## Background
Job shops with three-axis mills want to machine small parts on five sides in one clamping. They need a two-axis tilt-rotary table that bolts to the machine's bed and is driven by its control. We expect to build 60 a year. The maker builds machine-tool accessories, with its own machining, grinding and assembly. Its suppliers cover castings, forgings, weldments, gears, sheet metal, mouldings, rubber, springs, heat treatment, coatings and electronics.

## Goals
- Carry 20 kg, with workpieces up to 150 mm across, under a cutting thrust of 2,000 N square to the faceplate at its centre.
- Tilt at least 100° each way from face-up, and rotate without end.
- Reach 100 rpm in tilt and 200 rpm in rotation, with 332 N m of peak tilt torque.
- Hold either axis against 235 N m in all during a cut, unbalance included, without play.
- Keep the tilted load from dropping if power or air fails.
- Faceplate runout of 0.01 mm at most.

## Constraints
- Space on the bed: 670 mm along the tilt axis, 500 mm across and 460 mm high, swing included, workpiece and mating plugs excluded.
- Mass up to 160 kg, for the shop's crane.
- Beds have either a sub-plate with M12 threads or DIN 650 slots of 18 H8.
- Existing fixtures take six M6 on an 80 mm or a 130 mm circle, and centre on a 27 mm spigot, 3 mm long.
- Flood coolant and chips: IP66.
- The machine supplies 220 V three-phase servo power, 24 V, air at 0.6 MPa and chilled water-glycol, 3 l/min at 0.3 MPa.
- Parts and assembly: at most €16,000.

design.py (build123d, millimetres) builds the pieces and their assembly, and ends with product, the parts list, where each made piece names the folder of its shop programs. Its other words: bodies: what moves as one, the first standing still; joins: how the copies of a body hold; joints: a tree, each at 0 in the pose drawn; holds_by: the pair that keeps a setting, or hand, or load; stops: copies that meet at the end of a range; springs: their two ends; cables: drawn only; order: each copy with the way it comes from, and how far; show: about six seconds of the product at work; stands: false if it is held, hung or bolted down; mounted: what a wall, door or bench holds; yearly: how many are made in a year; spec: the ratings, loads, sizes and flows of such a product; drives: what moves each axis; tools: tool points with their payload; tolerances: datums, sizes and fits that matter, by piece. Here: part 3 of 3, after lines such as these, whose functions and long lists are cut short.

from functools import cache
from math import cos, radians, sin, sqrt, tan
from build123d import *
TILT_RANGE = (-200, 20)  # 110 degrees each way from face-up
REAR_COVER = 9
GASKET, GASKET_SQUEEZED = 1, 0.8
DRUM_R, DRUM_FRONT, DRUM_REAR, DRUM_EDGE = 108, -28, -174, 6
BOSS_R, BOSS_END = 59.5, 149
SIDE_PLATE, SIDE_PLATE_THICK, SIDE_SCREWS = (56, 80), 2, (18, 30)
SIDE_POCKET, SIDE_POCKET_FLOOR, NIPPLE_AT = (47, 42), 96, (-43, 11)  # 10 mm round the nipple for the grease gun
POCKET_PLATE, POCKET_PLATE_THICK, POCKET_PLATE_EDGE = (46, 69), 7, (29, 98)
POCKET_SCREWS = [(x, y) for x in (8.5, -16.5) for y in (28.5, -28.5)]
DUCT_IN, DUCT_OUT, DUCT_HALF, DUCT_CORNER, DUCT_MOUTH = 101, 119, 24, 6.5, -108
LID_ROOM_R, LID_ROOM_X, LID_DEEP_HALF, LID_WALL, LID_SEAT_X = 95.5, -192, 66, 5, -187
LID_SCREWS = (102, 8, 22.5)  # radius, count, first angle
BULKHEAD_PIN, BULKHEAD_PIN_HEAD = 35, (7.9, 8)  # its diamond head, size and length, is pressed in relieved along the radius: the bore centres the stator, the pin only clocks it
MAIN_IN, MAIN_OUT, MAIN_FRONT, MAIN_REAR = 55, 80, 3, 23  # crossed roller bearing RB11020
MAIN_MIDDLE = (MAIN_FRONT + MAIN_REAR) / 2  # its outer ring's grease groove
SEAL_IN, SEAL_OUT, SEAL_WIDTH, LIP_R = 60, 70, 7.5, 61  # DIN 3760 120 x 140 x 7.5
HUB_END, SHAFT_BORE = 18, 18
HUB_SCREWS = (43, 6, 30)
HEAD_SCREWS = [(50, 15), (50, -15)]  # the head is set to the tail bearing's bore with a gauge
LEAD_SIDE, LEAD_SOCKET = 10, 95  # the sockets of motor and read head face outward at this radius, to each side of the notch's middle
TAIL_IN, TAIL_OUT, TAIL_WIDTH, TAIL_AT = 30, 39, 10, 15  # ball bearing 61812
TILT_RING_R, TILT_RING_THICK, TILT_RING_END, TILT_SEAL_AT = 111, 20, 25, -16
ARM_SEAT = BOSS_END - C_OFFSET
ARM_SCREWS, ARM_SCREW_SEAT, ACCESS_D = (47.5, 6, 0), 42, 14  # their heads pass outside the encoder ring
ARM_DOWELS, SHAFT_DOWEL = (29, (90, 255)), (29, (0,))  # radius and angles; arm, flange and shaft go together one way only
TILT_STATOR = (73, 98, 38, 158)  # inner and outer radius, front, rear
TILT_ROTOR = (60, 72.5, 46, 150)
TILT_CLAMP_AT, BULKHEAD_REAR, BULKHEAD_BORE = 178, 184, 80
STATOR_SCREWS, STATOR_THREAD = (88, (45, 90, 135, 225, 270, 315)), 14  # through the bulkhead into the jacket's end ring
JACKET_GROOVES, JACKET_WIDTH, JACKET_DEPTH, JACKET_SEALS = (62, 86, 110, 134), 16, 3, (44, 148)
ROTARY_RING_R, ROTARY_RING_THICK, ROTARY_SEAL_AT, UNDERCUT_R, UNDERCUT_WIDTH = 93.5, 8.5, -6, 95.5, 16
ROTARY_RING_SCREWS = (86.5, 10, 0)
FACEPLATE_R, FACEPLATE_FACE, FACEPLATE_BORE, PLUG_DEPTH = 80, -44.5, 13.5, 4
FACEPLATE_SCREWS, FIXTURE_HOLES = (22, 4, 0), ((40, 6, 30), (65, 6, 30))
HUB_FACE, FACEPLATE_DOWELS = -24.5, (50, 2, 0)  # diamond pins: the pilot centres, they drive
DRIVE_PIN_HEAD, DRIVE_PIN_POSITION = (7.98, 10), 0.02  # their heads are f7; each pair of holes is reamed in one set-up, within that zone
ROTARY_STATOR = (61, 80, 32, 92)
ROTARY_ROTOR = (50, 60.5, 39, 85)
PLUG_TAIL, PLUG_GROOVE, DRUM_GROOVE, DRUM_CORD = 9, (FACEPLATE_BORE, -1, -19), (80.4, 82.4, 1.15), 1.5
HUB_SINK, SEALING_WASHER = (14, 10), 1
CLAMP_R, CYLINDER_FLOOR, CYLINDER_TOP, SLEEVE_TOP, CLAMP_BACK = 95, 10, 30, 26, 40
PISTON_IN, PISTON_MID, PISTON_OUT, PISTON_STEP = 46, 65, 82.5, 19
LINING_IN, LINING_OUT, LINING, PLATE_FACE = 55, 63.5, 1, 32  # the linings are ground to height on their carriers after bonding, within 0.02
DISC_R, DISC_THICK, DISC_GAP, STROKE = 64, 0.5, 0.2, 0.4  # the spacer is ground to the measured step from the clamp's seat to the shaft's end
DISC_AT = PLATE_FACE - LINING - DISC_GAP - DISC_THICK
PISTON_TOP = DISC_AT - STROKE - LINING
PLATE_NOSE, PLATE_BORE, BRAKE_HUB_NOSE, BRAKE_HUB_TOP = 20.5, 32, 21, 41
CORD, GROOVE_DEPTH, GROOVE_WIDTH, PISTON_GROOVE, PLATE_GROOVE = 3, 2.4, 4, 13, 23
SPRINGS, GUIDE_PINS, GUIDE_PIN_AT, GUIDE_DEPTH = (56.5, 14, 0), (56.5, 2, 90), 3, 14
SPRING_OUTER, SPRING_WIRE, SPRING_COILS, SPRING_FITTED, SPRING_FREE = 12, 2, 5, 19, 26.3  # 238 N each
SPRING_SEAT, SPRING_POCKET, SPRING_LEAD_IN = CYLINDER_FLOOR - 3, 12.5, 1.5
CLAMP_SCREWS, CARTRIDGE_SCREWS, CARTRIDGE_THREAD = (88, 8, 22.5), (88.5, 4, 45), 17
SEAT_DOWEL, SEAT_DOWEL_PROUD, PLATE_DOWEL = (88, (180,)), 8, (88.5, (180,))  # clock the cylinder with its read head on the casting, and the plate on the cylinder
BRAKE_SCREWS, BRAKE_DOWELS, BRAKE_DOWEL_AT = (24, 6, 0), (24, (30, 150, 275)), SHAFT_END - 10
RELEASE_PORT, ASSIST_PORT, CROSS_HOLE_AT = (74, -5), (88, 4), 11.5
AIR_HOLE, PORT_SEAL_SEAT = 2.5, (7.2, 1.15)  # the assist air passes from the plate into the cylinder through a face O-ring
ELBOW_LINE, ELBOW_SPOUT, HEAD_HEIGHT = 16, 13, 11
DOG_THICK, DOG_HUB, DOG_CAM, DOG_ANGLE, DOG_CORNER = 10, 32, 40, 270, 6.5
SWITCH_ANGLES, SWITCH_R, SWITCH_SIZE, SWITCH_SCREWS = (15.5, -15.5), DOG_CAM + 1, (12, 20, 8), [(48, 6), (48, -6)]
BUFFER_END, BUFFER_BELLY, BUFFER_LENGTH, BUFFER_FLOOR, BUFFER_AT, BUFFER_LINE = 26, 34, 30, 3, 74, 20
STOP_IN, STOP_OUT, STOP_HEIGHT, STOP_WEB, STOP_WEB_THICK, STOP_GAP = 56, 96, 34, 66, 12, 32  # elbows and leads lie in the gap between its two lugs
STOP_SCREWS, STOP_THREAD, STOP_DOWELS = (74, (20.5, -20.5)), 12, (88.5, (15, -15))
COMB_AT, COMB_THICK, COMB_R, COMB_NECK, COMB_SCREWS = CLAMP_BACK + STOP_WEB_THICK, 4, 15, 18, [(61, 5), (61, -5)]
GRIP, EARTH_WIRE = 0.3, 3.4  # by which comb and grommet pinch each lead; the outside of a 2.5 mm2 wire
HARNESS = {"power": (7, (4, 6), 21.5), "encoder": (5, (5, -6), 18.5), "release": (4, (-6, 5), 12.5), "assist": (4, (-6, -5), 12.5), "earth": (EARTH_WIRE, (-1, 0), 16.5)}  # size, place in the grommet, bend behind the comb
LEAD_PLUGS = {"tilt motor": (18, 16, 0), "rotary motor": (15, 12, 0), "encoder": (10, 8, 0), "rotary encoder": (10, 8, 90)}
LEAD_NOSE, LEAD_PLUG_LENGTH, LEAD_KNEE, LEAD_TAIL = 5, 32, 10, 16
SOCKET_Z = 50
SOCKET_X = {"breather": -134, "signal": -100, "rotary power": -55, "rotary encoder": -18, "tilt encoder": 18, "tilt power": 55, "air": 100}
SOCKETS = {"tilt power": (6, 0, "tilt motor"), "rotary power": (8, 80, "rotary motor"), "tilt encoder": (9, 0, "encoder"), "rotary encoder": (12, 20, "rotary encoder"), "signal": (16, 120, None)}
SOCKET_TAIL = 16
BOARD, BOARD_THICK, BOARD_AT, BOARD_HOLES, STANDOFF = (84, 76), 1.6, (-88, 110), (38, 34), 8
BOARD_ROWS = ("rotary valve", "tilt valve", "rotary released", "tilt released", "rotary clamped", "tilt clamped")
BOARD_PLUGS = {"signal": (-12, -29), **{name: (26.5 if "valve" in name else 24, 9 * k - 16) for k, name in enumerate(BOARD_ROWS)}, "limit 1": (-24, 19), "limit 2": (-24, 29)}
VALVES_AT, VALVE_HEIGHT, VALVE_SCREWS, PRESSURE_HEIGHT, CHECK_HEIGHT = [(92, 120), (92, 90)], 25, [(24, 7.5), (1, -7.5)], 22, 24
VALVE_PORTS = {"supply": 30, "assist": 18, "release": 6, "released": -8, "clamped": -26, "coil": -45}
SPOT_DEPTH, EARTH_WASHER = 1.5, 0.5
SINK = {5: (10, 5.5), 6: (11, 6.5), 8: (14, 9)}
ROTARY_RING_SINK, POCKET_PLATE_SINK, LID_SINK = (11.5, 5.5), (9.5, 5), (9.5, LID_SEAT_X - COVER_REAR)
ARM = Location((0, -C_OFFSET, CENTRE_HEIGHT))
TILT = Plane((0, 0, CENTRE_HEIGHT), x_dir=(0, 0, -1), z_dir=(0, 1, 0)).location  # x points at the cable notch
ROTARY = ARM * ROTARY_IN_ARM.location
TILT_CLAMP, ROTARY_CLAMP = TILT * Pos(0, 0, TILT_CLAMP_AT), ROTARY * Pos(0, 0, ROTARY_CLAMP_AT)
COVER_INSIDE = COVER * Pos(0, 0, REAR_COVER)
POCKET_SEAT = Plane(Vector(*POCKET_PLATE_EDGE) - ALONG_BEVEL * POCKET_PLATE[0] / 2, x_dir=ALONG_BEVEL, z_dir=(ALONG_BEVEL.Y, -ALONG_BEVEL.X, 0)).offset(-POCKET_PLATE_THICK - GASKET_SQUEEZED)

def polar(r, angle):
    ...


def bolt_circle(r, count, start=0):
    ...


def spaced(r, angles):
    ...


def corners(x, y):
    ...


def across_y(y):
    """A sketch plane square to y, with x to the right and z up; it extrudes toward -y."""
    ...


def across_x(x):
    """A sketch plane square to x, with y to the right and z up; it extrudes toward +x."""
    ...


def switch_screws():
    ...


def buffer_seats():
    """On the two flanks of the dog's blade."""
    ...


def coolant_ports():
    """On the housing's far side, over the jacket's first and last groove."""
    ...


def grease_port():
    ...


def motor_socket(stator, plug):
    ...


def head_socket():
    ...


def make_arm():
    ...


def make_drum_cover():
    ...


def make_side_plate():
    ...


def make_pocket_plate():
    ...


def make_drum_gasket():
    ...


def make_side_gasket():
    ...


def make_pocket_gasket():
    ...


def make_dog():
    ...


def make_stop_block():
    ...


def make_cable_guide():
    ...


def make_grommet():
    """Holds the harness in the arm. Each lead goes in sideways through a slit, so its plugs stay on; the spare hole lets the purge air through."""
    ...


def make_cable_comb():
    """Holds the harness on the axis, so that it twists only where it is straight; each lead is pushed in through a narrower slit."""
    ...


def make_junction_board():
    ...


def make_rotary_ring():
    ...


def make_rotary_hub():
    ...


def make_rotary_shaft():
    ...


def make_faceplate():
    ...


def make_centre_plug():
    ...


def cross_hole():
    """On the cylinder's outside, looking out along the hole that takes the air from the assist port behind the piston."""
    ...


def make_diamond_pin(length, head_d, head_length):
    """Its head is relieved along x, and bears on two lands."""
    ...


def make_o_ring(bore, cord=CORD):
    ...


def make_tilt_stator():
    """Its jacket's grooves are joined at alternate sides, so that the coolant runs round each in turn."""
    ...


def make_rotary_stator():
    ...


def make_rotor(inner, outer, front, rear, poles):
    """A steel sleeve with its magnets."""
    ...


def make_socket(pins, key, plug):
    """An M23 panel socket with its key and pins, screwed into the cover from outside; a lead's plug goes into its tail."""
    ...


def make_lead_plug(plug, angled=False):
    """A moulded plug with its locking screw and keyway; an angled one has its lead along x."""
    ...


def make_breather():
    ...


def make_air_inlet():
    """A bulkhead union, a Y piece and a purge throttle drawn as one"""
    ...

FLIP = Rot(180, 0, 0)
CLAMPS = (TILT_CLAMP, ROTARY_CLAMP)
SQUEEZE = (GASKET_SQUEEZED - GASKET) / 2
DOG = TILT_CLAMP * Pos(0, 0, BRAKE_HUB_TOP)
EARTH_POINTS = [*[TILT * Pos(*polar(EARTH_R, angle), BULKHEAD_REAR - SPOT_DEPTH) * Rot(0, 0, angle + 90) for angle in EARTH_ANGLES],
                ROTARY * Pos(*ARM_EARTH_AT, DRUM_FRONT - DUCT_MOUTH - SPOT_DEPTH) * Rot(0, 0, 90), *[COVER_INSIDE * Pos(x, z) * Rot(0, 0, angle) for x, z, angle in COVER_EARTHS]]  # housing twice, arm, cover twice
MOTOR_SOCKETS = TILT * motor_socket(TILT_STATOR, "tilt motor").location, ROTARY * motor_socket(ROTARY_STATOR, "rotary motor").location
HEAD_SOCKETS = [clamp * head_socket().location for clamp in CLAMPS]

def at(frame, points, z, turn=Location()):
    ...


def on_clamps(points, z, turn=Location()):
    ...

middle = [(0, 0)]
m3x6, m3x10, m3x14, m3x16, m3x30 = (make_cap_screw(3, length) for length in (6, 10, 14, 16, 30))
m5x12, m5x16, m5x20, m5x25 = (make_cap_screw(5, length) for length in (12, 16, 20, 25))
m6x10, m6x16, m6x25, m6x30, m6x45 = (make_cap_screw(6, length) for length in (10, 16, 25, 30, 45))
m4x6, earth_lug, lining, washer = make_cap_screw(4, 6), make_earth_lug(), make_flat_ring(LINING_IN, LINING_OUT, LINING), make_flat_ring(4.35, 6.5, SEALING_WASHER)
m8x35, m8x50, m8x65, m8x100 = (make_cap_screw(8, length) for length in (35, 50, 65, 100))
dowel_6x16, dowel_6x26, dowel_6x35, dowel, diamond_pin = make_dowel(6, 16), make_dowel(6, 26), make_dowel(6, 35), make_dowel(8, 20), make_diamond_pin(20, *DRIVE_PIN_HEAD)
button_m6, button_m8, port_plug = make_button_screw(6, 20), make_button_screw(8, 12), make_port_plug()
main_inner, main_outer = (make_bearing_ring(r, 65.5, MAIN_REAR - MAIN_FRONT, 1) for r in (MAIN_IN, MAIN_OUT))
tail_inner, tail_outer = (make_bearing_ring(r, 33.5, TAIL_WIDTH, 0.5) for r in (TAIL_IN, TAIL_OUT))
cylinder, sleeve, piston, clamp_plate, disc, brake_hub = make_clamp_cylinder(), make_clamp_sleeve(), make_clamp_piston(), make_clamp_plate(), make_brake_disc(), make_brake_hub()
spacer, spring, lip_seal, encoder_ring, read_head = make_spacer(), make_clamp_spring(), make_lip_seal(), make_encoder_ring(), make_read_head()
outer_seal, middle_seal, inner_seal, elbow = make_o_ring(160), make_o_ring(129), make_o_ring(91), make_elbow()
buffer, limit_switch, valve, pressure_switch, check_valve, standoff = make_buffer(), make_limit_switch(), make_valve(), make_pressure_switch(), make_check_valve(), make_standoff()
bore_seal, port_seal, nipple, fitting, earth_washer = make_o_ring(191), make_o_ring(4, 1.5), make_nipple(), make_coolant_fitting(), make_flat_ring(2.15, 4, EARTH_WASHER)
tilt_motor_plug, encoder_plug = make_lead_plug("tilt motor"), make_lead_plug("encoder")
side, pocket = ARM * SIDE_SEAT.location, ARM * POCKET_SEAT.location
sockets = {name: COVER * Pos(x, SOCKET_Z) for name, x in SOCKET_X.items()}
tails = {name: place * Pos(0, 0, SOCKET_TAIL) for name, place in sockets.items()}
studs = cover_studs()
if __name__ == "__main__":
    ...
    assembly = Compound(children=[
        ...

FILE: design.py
        *[place * dowel_6x16 for place in at(TILT, spaced(*SHAFT_DOWEL), HUB_END - 6)],  # Shaft dowel
        TILT * make_tilt_stator(),  # Tilt stator-1
        *[TILT * Pos(0, 0, z + GROOVE_WIDTH / 2) * bore_seal for z in JACKET_SEALS],  # Jacket seal
        *[place * m6x25 for place in at(TILT, spaced(*STATOR_SCREWS), TILT_CLAMP_AT - SINK[6][1])],  # Stator screw

        at(TILT_CLAMP, spaced(*SEAT_DOWEL), SEAT_DOWEL_PROUD - BULKHEAD_PIN)[0] * make_diamond_pin(BULKHEAD_PIN, *BULKHEAD_PIN_HEAD),  # Bulkhead dowel-1
        *[port.location * fitting for port in coolant_ports()],  # Coolant fitting
        TILT * make_rotor(*TILT_ROTOR, 22),  # Tilt rotor-1
        ARM * make_arm(),  # Arm-1
        *[place * m8x100 for place in at(TILT, bolt_circle(*ARM_SCREWS), ARM_SCREW_SEAT)],  # Arm screw
        *[place * dowel for place in at(TILT, spaced(*ARM_DOWELS), ARM_SEAT - 10)],  # Arm dowel
        ARM * across_y(BOSS_END).location * make_grommet(),  # Grommet-1
        pocket * Pos(0, 0, SQUEEZE) * make_pocket_gasket(),  # Pocket gasket-1
        pocket * Pos(0, 0, GASKET_SQUEEZED) * make_pocket_plate(),  # Pocket plate-1
        *[place * m5x12 for place in at(pocket, POCKET_SCREWS, GASKET_SQUEEZED + POCKET_PLATE_THICK - POCKET_PLATE_SINK[1])],  # Pocket screw
        side * Pos(0, 0, SQUEEZE) * make_side_gasket(),  # Side gasket-1
        side * Pos(0, 0, GASKET_SQUEEZED) * make_side_plate(),  # Side plate-1
        *[place * button_m8 for place in at(side, corners(*SIDE_SCREWS), GASKET_SQUEEZED + SIDE_PLATE_THICK)],  # Side screw
        ARM * across_y(-SIDE_POCKET_FLOOR).location * Pos(*NIPPLE_AT) * nipple,  # Grease nipple-1
        grease_port().location * nipple,  # Grease nipple-2
        ARM * across_x(DRUM_REAR - GASKET_SQUEEZED + SQUEEZE).location * make_drum_gasket(),  # Drum gasket-1
        ARM * make_drum_cover(),  # Drum cover-1
        *[place * m5x25 for place in at(ROTARY, bolt_circle(*LID_SCREWS), DRUM_FRONT - LID_SEAT_X)],  # Drum cover screw
        ROTARY * make_rotary_ring(),  # Rotary ring-1
        *[place * m6x16 for place in at(ROTARY, bolt_circle(*ROTARY_RING_SCREWS), ROTARY_RING_SINK[1] - ROTARY_RING_THICK, FLIP)],  # Rotary ring screw
        ROTARY * Pos(0, 0, -DRUM_GROOVE[2] / 2) * make_o_ring(161, DRUM_CORD),  # Drum seal-1
        ROTARY * make_rotary_hub(),  # Rotary hub-1
        *[place * washer for place in at(ROTARY, bolt_circle(*HUB_SCREWS), HUB_FACE + HUB_SINK[1], FLIP)],  # Sealing washer
        *[place * m8x50 for place in at(ROTARY, bolt_circle(*HUB_SCREWS), HUB_FACE + HUB_SINK[1] - SEALING_WASHER, FLIP)],  # Hub screw
        ROTARY * make_rotary_shaft(),  # Rotary shaft-1
        ROTARY * make_rotary_stator(),  # Rotary stator-1
        at(ROTARY_CLAMP, spaced(*SEAT_DOWEL), SEAT_DOWEL_PROUD - 20)[0] * dowel,  # Drum dowel-1
        ROTARY * make_rotor(*ROTARY_ROTOR, 22),  # Rotary rotor-1
        ROTARY * make_centre_plug(),  # Centre plug-1
        ROTARY * Pos(0, 0, PLUG_GROOVE[2] + GROOVE_WIDTH / 2) * make_o_ring(22),  # Plug seal-1
        ROTARY * make_faceplate(),  # Faceplate-1
        *[place * m5x25 for place in at(ROTARY, bolt_circle(*FACEPLATE_SCREWS), FACEPLATE_FACE + SINK[5][1], FLIP)],  # Faceplate screw
        *[place * diamond_pin for place in at(ROTARY, bolt_circle(*FACEPLATE_DOWELS), HUB_FACE - 10)],  # Faceplate dowel
        *[joint * Pos(0, 0, MAIN_FRONT) * main_inner for joint in (TILT, ROTARY)],  # Main bearing inner
        *[joint * Pos(0, 0, MAIN_FRONT) * main_outer for joint in (TILT, ROTARY)],  # Main bearing outer
        *[joint * Pos(0, 0, z + SEAL_WIDTH) * FLIP * lip_seal for joint, z in ((TILT, TILT_SEAL_AT), (ROTARY, ROTARY_SEAL_AT))],  # Lip seal
        *[clamp * encoder_ring for clamp in CLAMPS],  # Encoder ring
        *[clamp * read_head for clamp in CLAMPS],  # Read head
        *[place * m3x16 for place in on_clamps(HEAD_SCREWS, -HEAD_HEIGHT, FLIP)],  # Read head screw
        *[clamp * cylinder for clamp in CLAMPS],  # Clamp cylinder
        *[clamp * sleeve for clamp in CLAMPS],  # Clamp sleeve
        *[clamp * cross_hole().location * Pos(0, 0, -0.2) * port_plug for clamp in CLAMPS],  # Port plug
        *[place * dowel for place in on_clamps(bolt_circle(*GUIDE_PINS), GUIDE_PIN_AT)],  # Guide pin
        *[place * tail_inner for place in on_clamps(middle, TAIL_AT)],  # Tail bearing inner
        *[place * tail_outer for place in on_clamps(middle, TAIL_AT)],  # Tail bearing outer
        *[clamp * spacer for clamp in CLAMPS],  # Spacer
        *[place * spring for place in on_clamps(bolt_circle(*SPRINGS), SPRING_SEAT)],  # Clamp spring
        *[clamp * piston for clamp in CLAMPS],  # Clamp piston
        *[place * outer_seal for place in on_clamps(middle, PISTON_GROOVE + GROOVE_WIDTH / 2)],  # Piston seal
        *[place * inner_seal for place in on_clamps(middle, PISTON_GROOVE + GROOVE_WIDTH / 2)],  # Inner seal
        *[clamp * Pos(0, 0, z) * lining for clamp in CLAMPS for z in (PISTON_TOP, PLATE_FACE - LINING)],  # Lining
        *[place * disc for place in on_clamps(middle, DISC_AT)],  # Brake disc
        *[clamp * brake_hub for clamp in CLAMPS],  # Brake hub
        *[place * dowel_6x35 for place in at(TILT_CLAMP, spaced(*BRAKE_DOWELS), BRAKE_DOWEL_AT)],  # Dog dowel
        *[place * dowel_6x26 for place in at(ROTARY_CLAMP, spaced(*BRAKE_DOWELS), BRAKE_DOWEL_AT)],  # Brake dowel
        *[place * m6x30 for place in at(DOG, bolt_circle(*BRAKE_SCREWS), DOG_THICK - SINK[6][1])],  # Dog screw
        *[place * m6x25 for place in at(ROTARY_CLAMP, bolt_circle(*BRAKE_SCREWS), BRAKE_HUB_TOP)],  # Brake screw
        *[clamp * clamp_plate for clamp in CLAMPS],  # Clamp plate
        *[place * outer_seal for place in on_clamps(middle, PLATE_GROOVE + GROOVE_WIDTH / 2)],  # Plate seal
        *[place * middle_seal for place in on_clamps(middle, PLATE_GROOVE + GROOVE_WIDTH / 2)],  # Middle seal
        *[place * port_seal for place in on_clamps([polar(*ASSIST_PORT)], CYLINDER_TOP - PORT_SEAL_SEAT[1] / 2)],  # Port seal
        *[place * dowel_6x16 for place in on_clamps(spaced(*PLATE_DOWEL), CLAMP_BACK - 16)],  # Plate dowel
        *[place * m5x20 for place in on_clamps(bolt_circle(*CARTRIDGE_SCREWS), CLAMP_BACK - SINK[5][1])],  # Cartridge screw
        *[place * m6x45 for place in on_clamps(bolt_circle(*CLAMP_SCREWS), CLAMP_BACK - SINK[6][1])],  # Clamp screw
        *[place * elbow for place in on_clamps([polar(*RELEASE_PORT), polar(*ASSIST_PORT)], CLAMP_BACK)],  # Air elbow
        DOG * make_dog(),  # Dog-1
        *[DOG * seat.location * buffer for seat in buffer_seats()],  # Buffer
        *[DOG * seat.location * Pos(0, 0, BUFFER_FLOOR) * m6x10 for seat in buffer_seats()],  # Buffer screw
        TILT_CLAMP * make_cable_guide(),  # Cable guide-1
        TILT_CLAMP * Pos(0, 0, CLAMP_BACK) * make_stop_block(),  # Stop block-1
        *[place * dowel for place in at(TILT_CLAMP, spaced(*STOP_DOWELS), CYLINDER_TOP + 0.5)],  # Stop dowel
        *[place * m8x35 for place in at(TILT_CLAMP, spaced(*STOP_SCREWS), CLAMP_BACK + STOP_HEIGHT - SINK[8][1])],  # Stop screw
        *[TILT_CLAMP * Pos(0, 0, CLAMP_BACK) * Rot(0, 0, angle) * limit_switch for angle in SWITCH_ANGLES],  # Limit switch
        *[place * m3x14 for place in at(TILT_CLAMP, switch_screws(), CLAMP_BACK + SWITCH_SIZE[2])],  # Switch screw
        *[place * earth_washer for place in EARTH_POINTS],  # Earth washer
        *[place * Pos(0, 0, EARTH_WASHER) * earth_lug for place in EARTH_POINTS],  # Earth lug
        *[place * Pos(0, 0, EARTH_WASHER + 1) * m4x6 for place in EARTH_POINTS],  # Earth screw
        sockets["tilt power"] * make_socket(*SOCKETS["tilt power"]),  # Power socket-1
        sockets["rotary power"] * make_socket(*SOCKETS["rotary power"]),  # Rotary power socket-1
        sockets["tilt encoder"] * make_socket(*SOCKETS["tilt encoder"]),  # Tilt encoder socket-1
        sockets["rotary encoder"] * make_socket(*SOCKETS["rotary encoder"]),  # Rotary encoder socket-1
        sockets["signal"] * make_socket(*SOCKETS["signal"]),  # Signal socket-1
        *[place * tilt_motor_plug for place in (MOTOR_SOCKETS[0], tails["tilt power"])],  # Tilt motor plug
        *[place * encoder_plug for place in (HEAD_SOCKETS[0], tails["tilt encoder"])],  # Tilt encoder plug
        MOTOR_SOCKETS[1] * make_lead_plug("rotary motor", angled=True),  # Angled motor plug-1
        HEAD_SOCKETS[1] * make_lead_plug("encoder", angled=True),  # Angled encoder plug-1
        tails["rotary power"] * make_lead_plug("rotary motor"),  # Rotary motor plug-1
        tails["rotary encoder"] * make_lead_plug("rotary encoder"),  # Rotary encoder plug-1
        sockets["air"] * make_air_inlet(),  # Air inlet-1
        sockets["breather"] * make_breather(),  # Breather-1
        *[place * valve for place in at(COVER_INSIDE, VALVES_AT, 0)],  # Valve
        *[place * m3x30 for place in at(COVER_INSIDE, studs["valves"], VALVE_HEIGHT)],  # Valve screw
        *[place * Pos(VALVE_PORTS[port], 0) * pressure_switch for port in ("released", "clamped") for place in at(COVER_INSIDE, VALVES_AT, VALVE_HEIGHT)],  # Pressure switch
        *[place * Pos(VALVE_PORTS["supply"], 0) * check_valve for place in at(COVER_INSIDE, VALVES_AT, VALVE_HEIGHT)],  # Check valve
        *[place * standoff for place in at(COVER_INSIDE, studs["board"], 0)],  # Standoff
        COVER_INSIDE * Pos(*BOARD_AT, STANDOFF) * make_junction_board(),  # Junction board-1
        *[place * m3x6 for place in at(COVER_INSIDE, studs["board"], STANDOFF + BOARD_THICK)],  # Board screw
        TILT_CLAMP * Pos(0, 0, COMB_AT) * make_cable_comb(),  # Cable comb-1
        *[place * m3x10 for place in at(TILT_CLAMP, COMB_SCREWS, COMB_AT + COMB_THICK)],  # Comb screw
    ])


# ---------------------------------------------------------------- product
def names(piece, last, first=1):
    return [f"{piece}-{k}" for k in range(first, last + 1)]


def share(piece, count, joint):
    """The copies of a clamp's piece that belong to joint 1 (tilt) or 2 (rotary)."""
    return names(piece, joint * count, (joint - 1) * count + 1)


def spot(frame, *point):
    return [round(v, 2) for v in (frame * Pos(*point)).position]


def made(folder, material, finish):
    return {"folder": folder, "material": material, "finish": finish}


def bought(name, material, finish, grams, *threads):
    return {"bought": name, "material": material, "finish": finish, "grams": grams, **({"threads": list(threads)} if threads else {})}


def thread(male, d, pitch, start, end, x=0, y=0, frame=Location()):
    return {"male": male, "d": d, "pitch": pitch, "from": spot(frame, x, y, start), "to": spot(frame, x, y, end)}


def plug_thread(plug, frame):
    return thread(False, LEAD_PLUGS[plug][1], 1, 0, -LEAD_NOSE - 1, frame=frame)


def lead_plug(name, plug):
    d, size, _ = LEAD_PLUGS[plug]
    return bought(f"{name}, keyed, with locking screw M{size} x 1", "PA6", "black plastic", d, thread(True, size, 1, 0, -LEAD_NOSE))


def panel_socket(name, use):
    pins, key, plug = SOCKETS[use]
    inner = [plug_thread(plug, Pos(0, 0, SOCKET_TAIL))] if plug else []
    return bought(f"M23 {name}, {pins} pins, key at {key} degrees, IP67, M20 x 1.5", "zinc", "nickel", 55, thread(True, 20, 1.5, 0, REAR_COVER), *inner)


def put(copies, way, travel):
    return {"put": [copies] if isinstance(copies, str) else copies, "from": [round(v, 4) for v in way], "travel": travel}


def group(name, first, *steps):
    return {"group": name, "steps": [{"put": [first]}, *steps]}


def clamp_fixed(k):
    single = ("Read head", "Clamp cylinder", "Clamp sleeve", "Port plug", "Port seal", "Tail bearing outer", "Clamp plate", "Plate dowel", "Plate seal", "Middle seal", "Main bearing outer", "Lip seal")
    counted = (("Read head screw", 2), ("Guide pin", 2), ("Clamp spring", SPRINGS[1]), ("Cartridge screw", 4), ("Clamp screw", 8), ("Air elbow", 2))
    return [f"{piece}-{k}" for piece in single] + [f"Lining-{2 * k}"] + [copy for piece, count in counted for copy in share(piece, count, k)]


def clamp_turning(k):
    return [f"{piece}-{k}" for piece in ("Encoder ring", "Tail bearing inner", "Spacer", "Brake disc", "Brake hub", "Main bearing inner")]


def clamp_steps(k, rear, plate_steps=()):
    """The clamp is built aside. It goes in from the rear over tail bearing and spacer, alike on both joints, and comes out the same way."""
    front = [-v for v in rear]
    plug = Plane(CLAMPS[k - 1] * cross_hole().location).z_dir
    return [group(f"piston {k}", f"Clamp piston-{k}", put(f"Lining-{2 * k - 1}", rear, 10), put(f"Piston seal-{k}", front, 15), put(f"Inner seal-{k}", front, 15)),
            group(f"plate {k}", f"Clamp plate-{k}", put(f"Lining-{2 * k}", front, 20), put(f"Plate dowel-{k}", rear, 25), *[put(elbow, rear, 30) for elbow in share("Air elbow", 2, k)], *plate_steps,
                  put(f"Plate seal-{k}", front, 15), put(f"Middle seal-{k}", front, 15)),
            group(f"clamp {k}", f"Clamp cylinder-{k}", put(f"Clamp sleeve-{k}", rear, 35), put(share("Guide pin", 2, k), rear, 40), put(f"Port plug-{k}", plug, 10), put(f"Read head-{k}", front, 20), put(share("Read head screw", 2, k), front, 25),
                  put(f"Port seal-{k}", rear, 10), put(share("Clamp spring", SPRINGS[1], k), rear, 30), put(f"@piston {k}", rear, 30), put(f"Brake disc-{k}", rear, 10), put(f"@plate {k}", rear, 20),
                  put(share("Cartridge screw", 4, k), rear, 55)),
            put([f"Tail bearing inner-{k}", f"Tail bearing outer-{k}"], rear, 80), put(f"Spacer-{k}", rear, 70), put(f"@clamp {k}", rear, 110), put(share("Clamp screw", 8, k), rear, 100), put(f"Brake hub-{k}", rear, 65)]


def plug_in(copy, socket, clear, way, aside=0):
    """A plug comes along a way beside the clamp, and goes sideways into its socket."""
    moves = [Plane(socket).z_dir * clear, Plane(socket).y_dir * aside, Vector(way) * 110]
    return {"put": [copy], "path": [[round(v, 2) for v in move] for move in moves if move.length]}


def lead(d, finish, *points):
    return {"d": d, "finish": finish, "through": list(points)}


def via(body, frame, point, way):
    """A point of a lead and its direction there, both given in a frame."""
    return [body, spot(frame, *point), [round(v, 3) for v in (frame * Pos(*way)).position - frame.position]]


def inside(frame, *point):
    """A point in the rear compartment, as x, z and the depth from the cover."""
    return tuple((COVER_INSIDE.inverse() * frame * Pos(*point)).position)


def laid(radius, *points):
    """A lead in the rear compartment: straight from corner to corner, and bent round each."""
    points = [Vector(p) for p in points]
    ways = [(b - a).normalized() for a, b in zip(points, points[1:])]
    run = [(points[0], ways[0])]
    for corner, before, after in zip(points[1:], ways, ways[1:]):
        reach = radius * tan(radians(before.get_angle(after) / 2))
        run += [(corner - before * reach, before), (corner + after * reach, after)]
    return [via("housing", COVER_INSIDE, tuple(point), tuple(way)) for point, way in run + [(points[-1], ways[-1])]]


TAIL = SOCKET_TAIL - REAR_COVER
PORT_DEPTH, GAUGE_DEPTH, BOARD_DEPTH = VALVE_HEIGHT + 5, VALVE_HEIGHT + PRESSURE_HEIGHT, STANDOFF + BOARD_THICK


def to_socket(name, start, height, reach, radius):
    """Down to a height, then forward and back in a service loop, so that the cover can be drawn off before the plug is pulled."""
    x, _, depth = start
    end = SOCKET_X[name], SOCKET_Z
    return laid(radius, start, (x, height, depth), (x, height, reach), (*end, reach), (*end, TAIL + LEAD_PLUG_LENGTH))


def valve_port(k, port):
    return VALVES_AT[k - 1][0] + VALVE_PORTS[port], VALVES_AT[k - 1][1]


def to_valve(k, port, start, turn, reach):
    """A clamp's tube, by its service loop; the loops pass the cellar's wall further in than the ports lie."""
    (x, _, depth), (end, z) = start, valve_port(k, port)
    return laid(13, start, (x, turn[1], depth), (*turn, depth), (*turn, reach), (end - 10, z, reach), (end - 10, z, 80), (end, z, 48), (end, z, PORT_DEPTH))


def from_inlet(k, side, depth, *corners):
    start, end = (SOCKET_X["air"] + side, SOCKET_Z), valve_port(k, "supply")
    return laid(13, (*start, TAIL), *[(*p, depth) for p in (start, *corners, end)], (*end, VALVE_HEIGHT + CHECK_HEIGHT))


def board_plug(name):
    return BOARD_AT[0] + BOARD_PLUGS[name][0], BOARD_AT[1] + BOARD_PLUGS[name][1]


def board_to_valve(name, k, port, depth):
    """Along the cover, between the sockets and the valves."""
    start, end, lane = board_plug(name), valve_port(k, port), 66
    return laid(10, (*start, BOARD_DEPTH), *[(*p, depth) for p in (start, (start[0], lane), (end[0], lane), end)], (*end, PORT_DEPTH if port == "coil" else GAUGE_DEPTH))


def switch_to_board(k, height, reach):
    """Between the stop block's lugs, and in a loop across to the board."""
    x, z, depth = inside(TILT_CLAMP, *polar(SWITCH_R + SWITCH_SIZE[0] / 2, SWITCH_ANGLES[k - 1]), CLAMP_BACK + SWITCH_SIZE[2])
    end, level = board_plug(f"limit {k}"), depth - 17.5
    return laid(10, (x, z, depth), (x, z, level), (x, height, level), (x, height, reach), (end[0] + 25 - 5 * k, height, reach), (*end, reach), (*end, BOARD_DEPTH))


def behind_comb(name):
    """Where a lead of the harness leaves the stop block's gap."""
    _, (_, y), bend = HARNESS[name]
    return inside(TILT_CLAMP, STOP_OUT, y, COMB_AT + COMB_THICK + bend)


def through_spindle(name, duct, bend):
    """From the arm's duct through grommet, tilt spindle and comb, and round the bend behind it. The harness lies straight at mid-travel."""
    _, (x, z), turn = HARNESS[name]
    side, back = LEAD_SIDE * ((z > 0) - (z < 0)), COMB_AT + COMB_THICK
    return [via("arm", ARM, (-85, duct, side), (1, 0, 0)), via("arm", ARM, (x - bend, duct, z), (1, 0, 0)), via("arm", ARM, (x, duct + bend, z), (0, 1, 0)), via("arm", ARM, (x, BOSS_END + 2, z), (0, 1, 0)),
            *[via("housing", TILT_CLAMP, (-x, z, level), (0, 0, 1)) for level in (BRAKE_HUB_NOSE, back)], via("housing", TILT_CLAMP, (turn - x, z, back + turn), (1, 0, 0))]


def from_angled_plug(socket):
    return via("arm", socket, (LEAD_TAIL, 0, LEAD_KNEE), (1, 0, 0))


def spout(port):
    x, y = polar(*port)
    return x + ELBOW_SPOUT, y, CLAMP_BACK + ELBOW_LINE


def into_duct(port, duct):
    """From an elbow of the rotary clamp, round its rim."""
    x, y, z = spout(port)
    return [via("arm", ROTARY_CLAMP, (x, y, z), (1, 0, 0)), via("arm", ROTARY_CLAMP, (duct, y, z - duct + x), (0, 0, -1))]


def lug(k, beyond=0):
    """The end of an earth lug's barrel, or a point in line with it."""
    return inside(EARTH_POINTS[k - 1], 0, -16 - beyond, EARTH_WASHER + 2)


def earth_to_cover():
    start, end = lug(5, 12), lug(1, 12)
    return laid(11, lug(5), start, (*start[:2], 150), (*end[:2], 150), end, lug(1))


def earth_to_housing():
    (x, z, depth), end = behind_comb("earth"), lug(2, 12)
    return laid(11, (x, z, depth), (x, z - 12, depth), (end[0] + 3, z - 12, depth), (end[0] + 3, z - 12, depth + 16), (*end[:2], end[2] - 16), end, lug(2))


def earth_to_socket():
    x, z, depth = lug(4)
    return laid(11, (x, z, depth), (SOCKET_X["tilt power"], z, depth), (SOCKET_X["tilt power"], SOCKET_Z + 9.2, depth))


def air_way(clamp, port, chamber):
    """From an elbow's mouth into the chamber that it fills."""
    return {"of": "air", "bar": 6, "in": spot(clamp * Pos(-2, 0), *spout(port)), "out": spot(clamp, *chamber)}


FRONT_A, REAR_A, FRONT_C, REAR_C, SIDE_WAY = (0, -1, 0), (0, 1, 0), (1, 0, 0), (-1, 0, 0), (0, -1, 0)
GREY, GOLD, BLUE, EARTH = "#d2d2d4 paint", "#d6a24e zinc steel", "#a9c2e2 anodised aluminium", "#b5c400 rubber"
# Cap screws are of class 12.9 with a zinc flake coat. They go in with medium thread locker, the earth screws dry; port plugs, nipples and fittings with thread sealant.
SCREWS = {"Rear cover screw": "ISO7380 M6x20", "Side screw": "ISO7380 M8x12", "Tilt ring screw": "ISO4762 M5x25", "Bearing clamp screw": "ISO4762 M5x16", "Track screw": "ISO4762 M6x16",
          "Flange screw": "ISO4762 M8x65", "Arm screw": "ISO4762 M8x100", "Pocket screw": "ISO4762 M5x12", "Drum cover screw": "ISO4762 M5x25", "Rotary ring screw": "ISO4762 M6x16",
          "Hub screw": "ISO4762 M8x50", "Faceplate screw": "ISO4762 M5x25", "Read head screw": "ISO4762 M3x16", "Dog screw": "ISO4762 M6x30", "Stop screw": "ISO4762 M8x35", "Brake screw": "ISO4762 M6x25",
          "Clamp screw": "ISO4762 M6x45", "Switch screw": "ISO4762 M3x14", "Earth screw": "ISO4762 M4x6", "Valve screw": "ISO4762 M3x30", "Board screw": "ISO4762 M3x6", "Comb screw": "ISO4762 M3x10",
          "Stator screw": "ISO4762 M6x25", "Cartridge screw": "ISO4762 M5x20", "Buffer screw": "ISO4762 M6x10", "Port plug": "ISO4026 M3x4",
          "Arm dowel": "ISO2338 8x20", "Guide pin": "ISO2338 8x20", "Stop dowel": "ISO2338 8x20", "Drum dowel": "ISO2338 8x20",
          "Shaft dowel": "ISO2338 6x16", "Plate dowel": "ISO2338 6x16", "Brake dowel": "ISO2338 6x26", "Dog dowel": "ISO2338 6x35"}
EARTH_PIECES = ("Earth washer", "Earth lug", "Earth screw")
TILT_MOTOR = "frameless torque motor 196 x 120 with water jacket, 220 V, 8.5 A rated, 30 A peak, 105 / 332 N m, with PTC"
ROTARY_MOTOR = "frameless torque motor 160 x 60, 220 V, 2.7 A rated, 10.8 A peak, 20 / 80 N m, with PTC"
MAIN_BEARING, TAIL_BEARING = "crossed roller bearing RB11020 UU, 110 x 160 x 20, preloaded", "ball bearing 61812-2RS, 60 x 78 x 10"

product = {
    "name": "Two-axis direct-drive tilt-rotary table",
    "yearly": 60,
    "pieces": {
        "Housing": made("housing", "cast iron", "#c4c4c9 paint"),
        "Rear cover": made("rear_cover", "aluminium 6061-T6", "#3c3c40 anodised aluminium"),
        "Arm": made("arm", "ductile iron", GREY),
        "Drum cover": made("drum_cover", "aluminium 6061-T6", "#dfe8e8 paint"),
        "Side plate": made("side_plate", "aluminium 5052-H32", BLUE),
        "Pocket plate": made("pocket_plate", "aluminium 6061-T6", BLUE),
        "Tilt ring": made("tilt_ring", "steel C45", GOLD),
        "Bearing clamp": made("bearing_clamp", "steel C45", "blackened steel"),
        "Seal track": made("seal_track", "alloy steel 42CrMo4", "#a9c2e2 zinc steel"),
        "Tilt flange": made("tilt_flange", "alloy steel 42CrMo4", "#e4e400 zinc steel"),
        "Tilt shaft": made("tilt_shaft", "alloy steel 42CrMo4", "steel"),
        "Rotary ring": made("rotary_ring", "steel C45", "#c9a483 zinc steel"),
        "Rotary hub": made("rotary_hub", "alloy steel 42CrMo4", "steel"),
        "Rotary shaft": made("rotary_shaft", "alloy steel 42CrMo4", "steel"),
        "Faceplate": made("faceplate", "alloy steel 42CrMo4", GOLD),
        "Centre plug": made("centre_plug", "aluminium 6061-T6", "#18a018 anodised aluminium"),
        "Clamp cylinder": made("clamp_cylinder", "steel C45", "blackened steel"),
        "Clamp sleeve": made("clamp_sleeve", "steel C45", "blackened steel"),
        "Clamp piston": made("clamp_piston", "steel C45", "blackened steel"),
        "Clamp plate": made("clamp_plate", "steel C45", "blackened steel"),
        "Brake disc": made("brake_disc", "spring steel", "steel"),
        "Brake hub": made("brake_hub", "steel C45", "blackened steel"),
        "Spacer": made("spacer", "steel C45", "steel"),
        "Clamp spring": made("clamp_spring", "spring steel", "steel"),
        "Dog": made("dog", "steel C45", "zinc steel"),
        "Stop block": made("stop_block", "mild steel S235", "zinc steel"),
        "Cable guide": made("cable_guide", "acetal (POM)", "white plastic"),
        "Cable comb": made("cable_comb", "PA12", "black plastic"),
        "Grommet": made("grommet", "rubber NBR", "black rubber"),
        "Rear gasket": made("rear_gasket", "rubber NBR", "black rubber"),
        "Drum gasket": made("drum_gasket", "rubber NBR", "black rubber"),
        "Side gasket": made("side_gasket", "rubber NBR", "black rubber"),
        "Pocket gasket": made("pocket_gasket", "rubber NBR", "black rubber"),
        "Junction board": made("junction_board", "FR4", "green plastic"),
        "Tilt stator": bought(TILT_MOTOR, "steel", "copper", 9500, plug_thread("tilt motor", motor_socket(TILT_STATOR, "tilt motor").location),
                              *[thread(False, 6, 1, TILT_STATOR[3], TILT_STATOR[3] - STATOR_THREAD, *p) for p in spaced(*STATOR_SCREWS)]),
        "Tilt rotor": bought(TILT_MOTOR, "steel", "steel", 3900),
        "Rotary stator": bought(ROTARY_MOTOR, "steel", "copper", 2900, plug_thread("rotary motor", motor_socket(ROTARY_STATOR, "rotary motor").location)),
        "Rotary rotor": bought(ROTARY_MOTOR, "steel", "steel", 1200),
        "Main bearing inner": bought(MAIN_BEARING, "steel", "steel", 690),
        "Main bearing outer": bought(MAIN_BEARING, "steel", "steel", 870),
        "Tail bearing inner": bought(TAIL_BEARING, "steel", "steel", 50),
        "Tail bearing outer": bought(TAIL_BEARING, "steel", "steel", 60),
        "Lip seal": bought("radial shaft seal DIN 3760 120 x 140 x 7.5, FKM", "rubber FKM", "black rubber", 60),
        "Piston seal": {"bought": "ORING 160x3"}, "Plate seal": {"bought": "ORING 160x3"}, "Middle seal": {"bought": "ORING 129x3"}, "Inner seal": {"bought": "ORING 91x3"},
        "Ring seal": {"bought": "ORING 191x3"}, "Track seal": {"bought": "ORING 109x3"}, "Boss seal": {"bought": "ORING 108x3"}, "Drum seal": {"bought": "ORING 161x1.5"}, "Plug seal": {"bought": "ORING 22x3"},
        "Jacket seal": {"bought": "ORING 191x3"}, "Port seal": {"bought": "ORING 4x1.5"},
        "Faceplate dowel": bought("diamond locating pin 8 m6 x 20, head 8 f7 x 10, hardened", "steel", "steel", 7),
        "Bulkhead dowel": bought("diamond locating pin 8 m6 x 35, head 7.9 x 8, hardened", "steel", "steel", 13),
        "Coolant fitting": bought("push-in fitting, straight, M10 x 1 for tube 8", "brass", "nickel", 16, thread(True, 10, 1, 0, -7)),
        "Sealing washer": bought("bonded seal M8, 8.7 x 13 x 1, steel and NBR", "steel", "zinc steel", 0.5),
        "Lining": bought("moulded brake lining ring 127 x 110 x 1, dry, friction 0.4", "bakelite", "#4a3a30 plastic", 6),
        "Encoder ring": bought("absolute encoder scale ring 65 x 80 x 10, 23 bit", "steel", "steel", 130),
        "Read head": bought("absolute encoder read head, 5 V 0.2 A, BiSS-C", "aluminium", "blue plastic", 35, plug_thread("encoder", head_socket().location)),
        "Air elbow": bought("push-in swivel elbow, long, M5 for tube 4", "brass", "nickel", 8, thread(True, 5, 0.8, 0, -4)),
        "Buffer": bought("elastomer profile damper 34 x 30 for M6, stroke 14, 60 J in an emergency, 7 kN", "TPE", "#c86414 plastic", 22),
        "Limit switch": bought("inductive proximity switch 20 x 12 x 8, 24 V PNP, normally closed, 2 mm", "PBT-GF30", "yellow plastic", 8),
        "Valve": bought("5/2 solenoid valve, spring return, manual override, 24 V 1.2 W, supply port M5, outlets push-in 4, each with a gauge port M5", "aluminium", "aluminium", 115,
                        *[thread(False, 5, 0.8, VALVE_HEIGHT, VALVE_HEIGHT - 7, VALVE_PORTS[port]) for port in ("supply", "released", "clamped")]),
        "Pressure switch": bought("pressure switch M5, closes at 0.5 MPa, 24 V 0.5 A", "brass", "brass", 18, thread(True, 5, 0.8, 0, -4)),
        "Check valve": bought("check valve M5 with push-in for tube 4, free flow toward the thread", "brass", "nickel", 10, thread(True, 5, 0.8, 0, -4)),
        "Power socket": panel_socket("power feed-through socket, 630 V 30 A, with PE tag and sensor pins", "tilt power"),
        "Rotary power socket": panel_socket("power feed-through socket, 630 V 16 A, with PE and sensor pins", "rotary power"),
        "Tilt encoder socket": panel_socket("signal feed-through socket", "tilt encoder"),
        "Rotary encoder socket": panel_socket("signal feed-through socket", "rotary encoder"),
        "Signal socket": panel_socket("control socket with lead, for the 24 V supply", "signal"),
        "Tilt motor plug": lead_plug("power plug 3 + PE + 2, 630 V 20 A, 30 A peak", "tilt motor"),
        "Rotary motor plug": lead_plug("power plug 3 + PE + 2, 630 V 12 A", "rotary motor"),
        "Angled motor plug": lead_plug("angled power plug 3 + PE + 2, 630 V 12 A", "rotary motor"),
        "Tilt encoder plug": lead_plug("signal plug, 6 pins, code A", "encoder"),
        "Angled encoder plug": lead_plug("angled signal plug, 6 pins, code A", "encoder"),
        "Rotary encoder plug": lead_plug("signal plug, 6 pins, code B", "rotary encoder"),
        "Air inlet": bought("bulkhead Y fitting M20 x 1.5, tube 6 to 2 x 4, with purge throttle", "brass", "nickel", 45, thread(True, 20, 1.5, 0, REAR_COVER)),
        "Breather": bought("exhaust check valve with silencer, M20 x 1.5, opens at 10 kPa, IP66", "brass", "nickel", 35, thread(True, 20, 1.5, 0, REAR_COVER)),
        "Standoff": bought("hexagon standoff M3 x 8, male and female", "brass", "brass", 2, thread(True, 3, 0.5, 0, -5), thread(False, 3, 0.5, STANDOFF, 1)),

        "Grease nipple": bought("grease nipple DIN 71412 A M6", "steel", "zinc steel", 3, thread(True, 6, 1, 0, -5)),
        "Earth lug": bought("ring terminal M4 for 2.5 mm2", "copper", "tin", 1),
        "Earth washer": bought("serrated lock washer DIN 6798 A4.3", "steel", "zinc steel", 0.2),
        **{piece: {"bought": name, "finish": "steel" if "2338" in name else "zinc steel"} for piece, name in SCREWS.items()},
    },
    "tolerances": {piece: {"features": [{"at": spot(Location(), *p, HUB_FACE + depth), "position": DRIVE_PIN_POSITION} for p in bolt_circle(*FACEPLATE_DOWELS)]}
                   for piece, depth in (("Rotary hub", 5), ("Faceplate", -5))},
    "bodies": {
        "housing": ["Housing-1"],
        "arm": ["Arm-1", "Tilt flange-1", "Seal track-1", "Tilt shaft-1", "Tilt rotor-1", "Dog-1", "Cable guide-1", "Grommet-1", "Pocket gasket-1", "Pocket plate-1", "Side gasket-1", "Side plate-1",
                "Grease nipple-1", "Drum gasket-1", "Drum cover-1", "Rotary ring-1", "Rotary stator-1", "Track seal-1", "Boss seal-1", "Drum seal-1", "Earth washer-3", "Earth lug-3", "Earth screw-3",
                "Shaft dowel-1", "Drum dowel-1", "Angled motor plug-1", "Angled encoder plug-1", *names("Dog dowel", 3), *names("Buffer", 2), *names("Buffer screw", 2), *names("Track screw", 10), *names("Flange screw", 6), *names("Arm screw", 6), *names("Arm dowel", 2),
                *names("Dog screw", 6), *names("Pocket screw", 4), *names("Side screw", 4), *names("Drum cover screw", 8), *names("Rotary ring screw", 10), *clamp_turning(1), *clamp_fixed(2)],
        "table": ["Faceplate-1", "Rotary hub-1", "Rotary shaft-1", "Rotary rotor-1", "Centre plug-1", "Plug seal-1", *names("Faceplate dowel", 2), *names("Brake dowel", 3),
                  *names("Sealing washer", 6), *names("Hub screw", 6), *names("Faceplate screw", 4), *names("Brake screw", 6), *clamp_turning(2)],
        "tilt piston": ["Clamp piston-1", "Piston seal-1", "Inner seal-1", "Lining-1"],
        "rotary piston": ["Clamp piston-2", "Piston seal-2", "Inner seal-2", "Lining-3"],
    },
    "joins": [
        ["Tilt rotor-1", "Tilt shaft-1", "press"], ["Rotary stator-1", "Arm-1", "press"], ["Rotary rotor-1", "Rotary shaft-1", "press"],
        ["Encoder ring-1", "Tilt shaft-1", "press"], ["Encoder ring-2", "Rotary shaft-1", "press"], ["Lip seal-1", "Tilt ring-1", "press"], ["Lip seal-2", "Rotary ring-1", "press"], ["Grommet-1", "Arm-1", "press"],
        *[[pin, host, "press"] for host, pins in (("Rotary hub-1", names("Faceplate dowel", 2)), ("Tilt flange-1", names("Arm dowel", 2)), ("Tilt shaft-1", ["Shaft dowel-1", *names("Dog dowel", 3)]),
                                                  ("Rotary shaft-1", names("Brake dowel", 3)), ("Housing-1", ["Bulkhead dowel-1"]), ("Arm-1", ["Drum dowel-1"]),
                                                  ("Clamp plate-1", ["Plate dowel-1", *names("Stop dowel", 2)]), ("Clamp plate-2", ["Plate dowel-2"])) for pin in pins],
        *[[copy, f"Clamp cylinder-{k}", "press"] for k in (1, 2) for copy in (f"Clamp sleeve-{k}", *share("Guide pin", 2, k))],
        *[[lining, carrier, "glue"] for lining, carrier in zip(names("Lining", 4), ("Clamp piston-1", "Clamp plate-1", "Clamp piston-2", "Clamp plate-2"))],
    ],
    "joints": [
        {"name": "tilt", "type": "hinge", "on": "housing", "moves": "arm", "at": spot(TILT, 0, 0, MAIN_MIDDLE), "axis": [0, 1, 0], "range": list(TILT_RANGE)},
        {"name": "rotary", "type": "hinge", "on": "arm", "moves": "table", "at": spot(ROTARY, 0, 0, MAIN_MIDDLE), "axis": [1, 0, 0]},
        # Air holds each piston back; without it the springs drive it on to the disc, which then bends 0.2 on to the plate's lining. The disc is drawn rigid
        {"name": "tilt clamp", "type": "slide", "on": "housing", "moves": "tilt piston", "at": spot(TILT_CLAMP, 0, 0, PISTON_STEP), "axis": list(REAR_A), "range": [0, STROKE], "holds_by": "load"},
        {"name": "rotary clamp", "type": "slide", "on": "arm", "moves": "rotary piston", "at": spot(ROTARY_CLAMP, 0, 0, PISTON_STEP), "axis": list(REAR_C), "range": [0, STROKE], "holds_by": "load"},
    ],
    "stops": [{"joint": joint, "at": travel, "between": pair} for k, joint in ((1, "tilt clamp"), (2, "rotary clamp"))
              for travel, pair in ((0, [f"Clamp piston-{k}", f"Clamp cylinder-{k}"]), (STROKE, [f"Lining-{2 * k - 1}", f"Brake disc-{k}"]))],
    "springs": [{"copy": copy, "from": [case, spot(CLAMPS[k - 1], *p, SPRING_SEAT)], "to": [piston, spot(CLAMPS[k - 1], *p, SPRING_SEAT + SPRING_FITTED)]}
                for k, case, piston in ((1, "housing", "tilt piston"), (2, "arm", "rotary piston")) for copy, p in zip(share("Clamp spring", SPRINGS[1], k), bolt_circle(*SPRINGS))],
    "drives": [
        {"joint": "tilt", "by": ["Tilt stator-1", "Tilt rotor-1"], "rated": 105, "peak": 332, "speed": 600, "brake": True},
        {"joint": "rotary", "by": ["Rotary stator-1", "Rotary rotor-1"], "rated": 20, "peak": 80, "speed": 1200, "brake": True},
    ],
    "tools": [{"on": "Faceplate-1", "at": spot(ROTARY, 0, 0, FACEPLATE_FACE), "payload_kg": 20}],
    # Supply, all from the machine's cabinet, which holds the fuses, the servo drives, the contactors and the stop button:
    #   220 V three-phase from drive A, 8.5 A rated, 30 A peak: Power socket-1, 4 x 1.5 mm2 and the PTC pair, to the tilt stator.
    #   220 V three-phase from drive C, 2.7 A rated, 10.8 A peak: Rotary power socket-1, 4 x 0.75 mm2 and the PTC pair, through the spindle to the rotary stator.
    #   PE: each motor by its lead; and in 2.5 mm2 from the tag of Power socket-1 to the rear cover, from there to the housing, and from there through the spindle to the arm.
    #   5 V 0.2 A from each drive's encoder input: Tilt encoder socket-1 to Read head-1, and Rotary encoder socket-1 through the spindle to Read head-2.
    #   24 V 0.5 A from the control: Signal socket-1 to the junction board, and from there to both valves (outputs), four pressure switches and both limit switches (inputs).
    #   Air at 0.6 MPa: inlet through a check valve to each valve; from each valve one tube releases its clamp and one assists the springs. Exhaust and purge air leave by the breather.
    #   Pressure switch-1 and -2, on the release tubes, report RELEASED and permit motion; -3 and -4, on the assist tubes, report CLAMPED and permit an indexed cut.
    #   Coolant at 3 l/min and 0.3 MPa from the machine's chiller: in at Coolant fitting-1, out at -2. The rotary motor is cooled through the drum.
    #   The stop button or a limit switch brakes the drives and drops the valves. The drives hold position until CLAMPED comes, or for 0.3 s, and only then lose their torque.
    # The harness twists 410 degrees a metre between grommet and comb, and its bends lie still. Its leads are loose ETFE robot cores in braid, rated for 540.
    # On the board a valve's plug has four ways, a limit switch's three and a pressure switch's two, so that none fits another kind's socket.
    # The board's lamps are read with the cover off. The crimp housings on the board's keyed XH sockets are left out
    "cables": [
        lead(8, "orange rubber", *to_socket("tilt power", inside(MOTOR_SOCKETS[0], 0, 0, LEAD_PLUG_LENGTH), 82, 195, 25)),
        lead(5, "green rubber", *to_socket("tilt encoder", inside(HEAD_SOCKETS[0], 0, 0, LEAD_PLUG_LENGTH), 90, 165, 16)),
        lead(7, "orange rubber", from_angled_plug(MOTOR_SOCKETS[1]), *through_spindle("power", LEAD_SOCKET + LEAD_KNEE, 25), *to_socket("rotary power", behind_comb("power"), 72, 115, 22)),
        lead(5, "green rubber", from_angled_plug(HEAD_SOCKETS[1]), *through_spindle("encoder", LEAD_SOCKET + LEAD_KNEE, 25), *to_socket("rotary encoder", behind_comb("encoder"), 74, 100, 16)),
        lead(4, "blue plastic", *into_duct(RELEASE_PORT, 114), *through_spindle("release", 114, 15), *to_valve(2, "release", behind_comb("release"), (24, 96), 150)),
        lead(4, "black plastic", *into_duct(ASSIST_PORT, 114), *through_spindle("assist", 114, 15), *to_valve(2, "assist", behind_comb("assist"), (33, 104), 170)),
        lead(4, "blue plastic", *to_valve(1, "release", inside(TILT_CLAMP, *spout(RELEASE_PORT)), (34, 124), 150)),
        lead(4, "black plastic", *to_valve(1, "assist", inside(TILT_CLAMP, *spout(ASSIST_PORT)), (25, 118), 170)),
        lead(4, "blue plastic", *from_inlet(1, 4.5, 75, (122, 72))),
        lead(4, "blue plastic", *from_inlet(2, -4.5, 65)),
        lead(5, "grey rubber", *laid(15.2, (*board_plug("signal"), BOARD_DEPTH), (*board_plug("signal"), 40), (SOCKET_X["signal"], SOCKET_Z, 40), (SOCKET_X["signal"], SOCKET_Z, TAIL))),
        *[lead(3, "grey rubber", *board_to_valve(name, *end)) for name, end in zip(BOARD_ROWS, ((2, "coil", 41), (1, "coil", 45), (2, "released", 58), (1, "released", 62), (2, "clamped", 66), (1, "clamped", 70)))],
        lead(3, "grey rubber", *switch_to_board(1, 109, 79)),
        lead(3, "grey rubber", *switch_to_board(2, 104, 82.5)),
        lead(EARTH_WIRE, EARTH, *earth_to_socket()),
        lead(EARTH_WIRE, EARTH, *earth_to_cover()),
        lead(EARTH_WIRE, EARTH, via("arm", EARTH_POINTS[2], (0, -16, EARTH_WASHER + 2), (0, -1, 0)), via("arm", ARM, (DUCT_MOUTH + 10, 117, 0), (1, 0, 0)), *through_spindle("earth", 117, 12), *earth_to_housing()),
    ],
    # Each magnet rotor is run into its stator on a guide mandrel through its shaft's bore, with a spacer foil of 0.4 in the air gap. The mandrel stands in the tilt clamp's seat, or in the rotary hub.
    # Last of all, the faceplate's face and bore are sparked out on its own spindle.
    "order": [
        {"put": ["Housing-1"]}, put("Bulkhead dowel-1", REAR_A, 120),
        group("stator", "Tilt stator-1", put("Jacket seal-1", FRONT_A, 20), put("Jacket seal-2", REAR_A, 40)), put("@stator", FRONT_A, 210), put(names("Stator screw", 6), REAR_A, 125),
        put(names("Coolant fitting", 2), coolant_ports()[0].z_dir, 60), *[put(names(piece, 2), REAR_A, 90) for piece in EARTH_PIECES],
        group("track", "Seal track-1", put("Track seal-1", FRONT_A, 20)),
        group("flange", "Tilt flange-1", put("@track", REAR_A, 65), put(names("Track screw", 10), REAR_A, 50)),
        group("tilt spindle", "Tilt shaft-1", put("Tilt rotor-1", REAR_A, 170), put("Encoder ring-1", REAR_A, 50), put(names("Dog dowel", 3), REAR_A, 20), put("Shaft dowel-1", FRONT_A, 20)),
        group("cartridge", "Tilt ring-1", put("Ring seal-1", REAR_A, 30), put("Lip seal-1", REAR_A, 50), put(["Main bearing inner-1", "Main bearing outer-1"], REAR_A, 30), put("Bearing clamp-1", REAR_A, 15), put(names("Bearing clamp screw", 8), REAR_A, 25),
              put("@flange", FRONT_A, 50), put("@tilt spindle", REAR_A, 30), put(names("Flange screw", 6), FRONT_A, 85), put(names("Arm dowel", 2), FRONT_A, 20)),
        put("@cartridge", FRONT_A, 270), put(names("Tilt ring screw", 12), FRONT_A, 50), put("Grease nipple-2", grease_port().z_dir, 60),
        group("rotary ring", "Rotary ring-1", put("Lip seal-2", REAR_C, 15), put("Drum seal-1", REAR_C, 10)),
        group("rotary spindle", "Rotary shaft-1", put("Rotary rotor-1", REAR_C, 110), put("Encoder ring-2", REAR_C, 50), put(names("Brake dowel", 3), REAR_C, 20)),
        group("drum", "Arm-1", *[put(f"{piece}-3", REAR_C, 85) for piece in EARTH_PIECES], put("Drum dowel-1", REAR_C, 60), put("Rotary stator-1", REAR_C, 125), put(["Main bearing inner-2", "Main bearing outer-2"], FRONT_C, 170),
              {"put": ["@rotary ring"], "path": [[MAIN_FRONT + 0.2, 0, 0], [0, -60, 0], [150, 0, 0]]}, put(names("Rotary ring screw", 10), FRONT_C, 160),
              put("Rotary hub-1", FRONT_C, 170), put("@rotary spindle", REAR_C, 135), put(names("Sealing washer", 6), FRONT_C, 135), put(names("Hub screw", 6), FRONT_C, 180),
              *clamp_steps(2, REAR_C), put(names("Brake screw", 6), REAR_C, 35),
              plug_in("Angled motor plug-1", MOTOR_SOCKETS[1], LEAD_NOSE + 0.5, REAR_C), plug_in("Angled encoder plug-1", HEAD_SOCKETS[1], LEAD_NOSE + 0.5, REAR_C, 6.5), put("Grommet-1", REAR_A, 15)),
        put("Boss seal-1", FRONT_A, 20), put("@drum", FRONT_A, 30), put(names("Arm screw", 6), REAR_A, 325),
        *clamp_steps(1, REAR_A, [put(names("Stop dowel", 2), REAR_A, 40), put(names("Limit switch", 2), REAR_A, 30), put(names("Switch screw", 4), REAR_A, 35)]),
        group("dog", "Dog-1", *[put(f"{piece}-{k}", Plane(DOG * seat.location).z_dir, 45) for k, seat in enumerate(buffer_seats(), 1) for piece in ("Buffer", "Buffer screw")]),
        put("Cable guide-1", REAR_A, 70), put("@dog", REAR_A, 50), put(names("Dog screw", 6), REAR_A, 75),
        put("Stop block-1", REAR_A, 50), put(names("Stop screw", 2), REAR_A, 60), put("Cable comb-1", REAR_A, 40), put(names("Comb screw", 2), REAR_A, 45),
        plug_in("Tilt motor plug-1", MOTOR_SOCKETS[0], 20, REAR_A), plug_in("Tilt encoder plug-1", HEAD_SOCKETS[0], 20, REAR_A),
        *[{"put": [copy], "path": [[round(v, 2) for v in POCKET_SEAT.z_dir * 24], [130, 0, 0]]} for copy in ("Pocket gasket-1", "Pocket plate-1")], put(names("Pocket screw", 4), POCKET_SEAT.z_dir, 25),
        group("plug", "Centre plug-1", put("Plug seal-1", REAR_C, 15)), put(names("Faceplate dowel", 2), FRONT_C, 130), put("@plug", FRONT_C, 135), put("Faceplate-1", FRONT_C, 140), put(names("Faceplate screw", 4), FRONT_C, 130),
        put("Grease nipple-1", SIDE_WAY, 35), put("Side gasket-1", SIDE_WAY, 20), put("Side plate-1", SIDE_WAY, 20), put(names("Side screw", 4), SIDE_WAY, 25),
        put("Drum gasket-1", REAR_C, 40), put("Drum cover-1", REAR_C, 40), put(names("Drum cover screw", 8), REAR_C, 55),
        group("rear", "Rear cover-1", put([f"{piece}-1" for piece in ("Power socket", "Rotary power socket", "Tilt encoder socket", "Rotary encoder socket", "Signal socket", "Air inlet", "Breather")], REAR_A, 25),
              *[put(names(piece, 5, 4), FRONT_A, 15) for piece in EARTH_PIECES], put(names("Standoff", 4), FRONT_A, 15), put("Junction board-1", FRONT_A, 15),
              put(names("Board screw", 4), FRONT_A, 15), put(names("Valve", 2), FRONT_A, 15), put(names("Valve screw", 4), FRONT_A, 40), put(names("Pressure switch", 4), FRONT_A, 15), put(names("Check valve", 2), FRONT_A, 15),
              put(["Tilt motor plug-2", "Tilt encoder plug-2", "Rotary motor plug-1", "Rotary encoder plug-1"], FRONT_A, 50)),
        put("Rear gasket-1", REAR_A, 20), put("@rear", REAR_A, 60), put(names("Rear cover screw", 19), REAR_A, 30),
    ],
    "show": [
        {"move": {"tilt": -90}, "seconds": 1.2}, {"move": {"rotary": 360}, "seconds": 1.2}, {"move": {"tilt": -170, "rotary": 540}, "seconds": 1.3},
        {"move": {"tilt": -45, "rotary": 270}, "seconds": 1.4}, {"move": {"tilt": 0, "rotary": 0}, "seconds": 1}, {"move": {"tilt clamp": STROKE, "rotary clamp": STROKE}, "seconds": 0.3},
    ],
    # It is bolted to the bed inside the machine's guard, whose interlock keeps hands from the swinging drum.
    "stands": False,
    "mounted": ["Housing-1"],
    "spec": {"grams": 125000, "volts": 220, "ip": 66, "mates": [["Faceplate-1", "PCD 80"], ["Faceplate-1", "PCD 130"]],
             "loads": [{"on": "Faceplate-1", "newtons": 200, "way": [0, 0, -1]}, {"on": "Faceplate-1", "newtons": 2000, "way": [-1, 0, 0]}, {"joint": "tilt", "newton_metres": 332}, {"joint": "rotary", "newton_metres": 235}],
             "flows": [*[air_way(clamp, *way) for clamp in CLAMPS for way in ((RELEASE_PORT, (PISTON_OUT - 5, 0, PISTON_STEP + 0.8)), (ASSIST_PORT, (*polar(SPRINGS[0], 0), CYLINDER_FLOOR + 5)))],
                       {"of": "coolant", "bar": 3, "in": spot(coolant_ports()[0].location, 0, 0, 17), "out": spot(coolant_ports()[1].location, 0, 0, 17)}]},
}
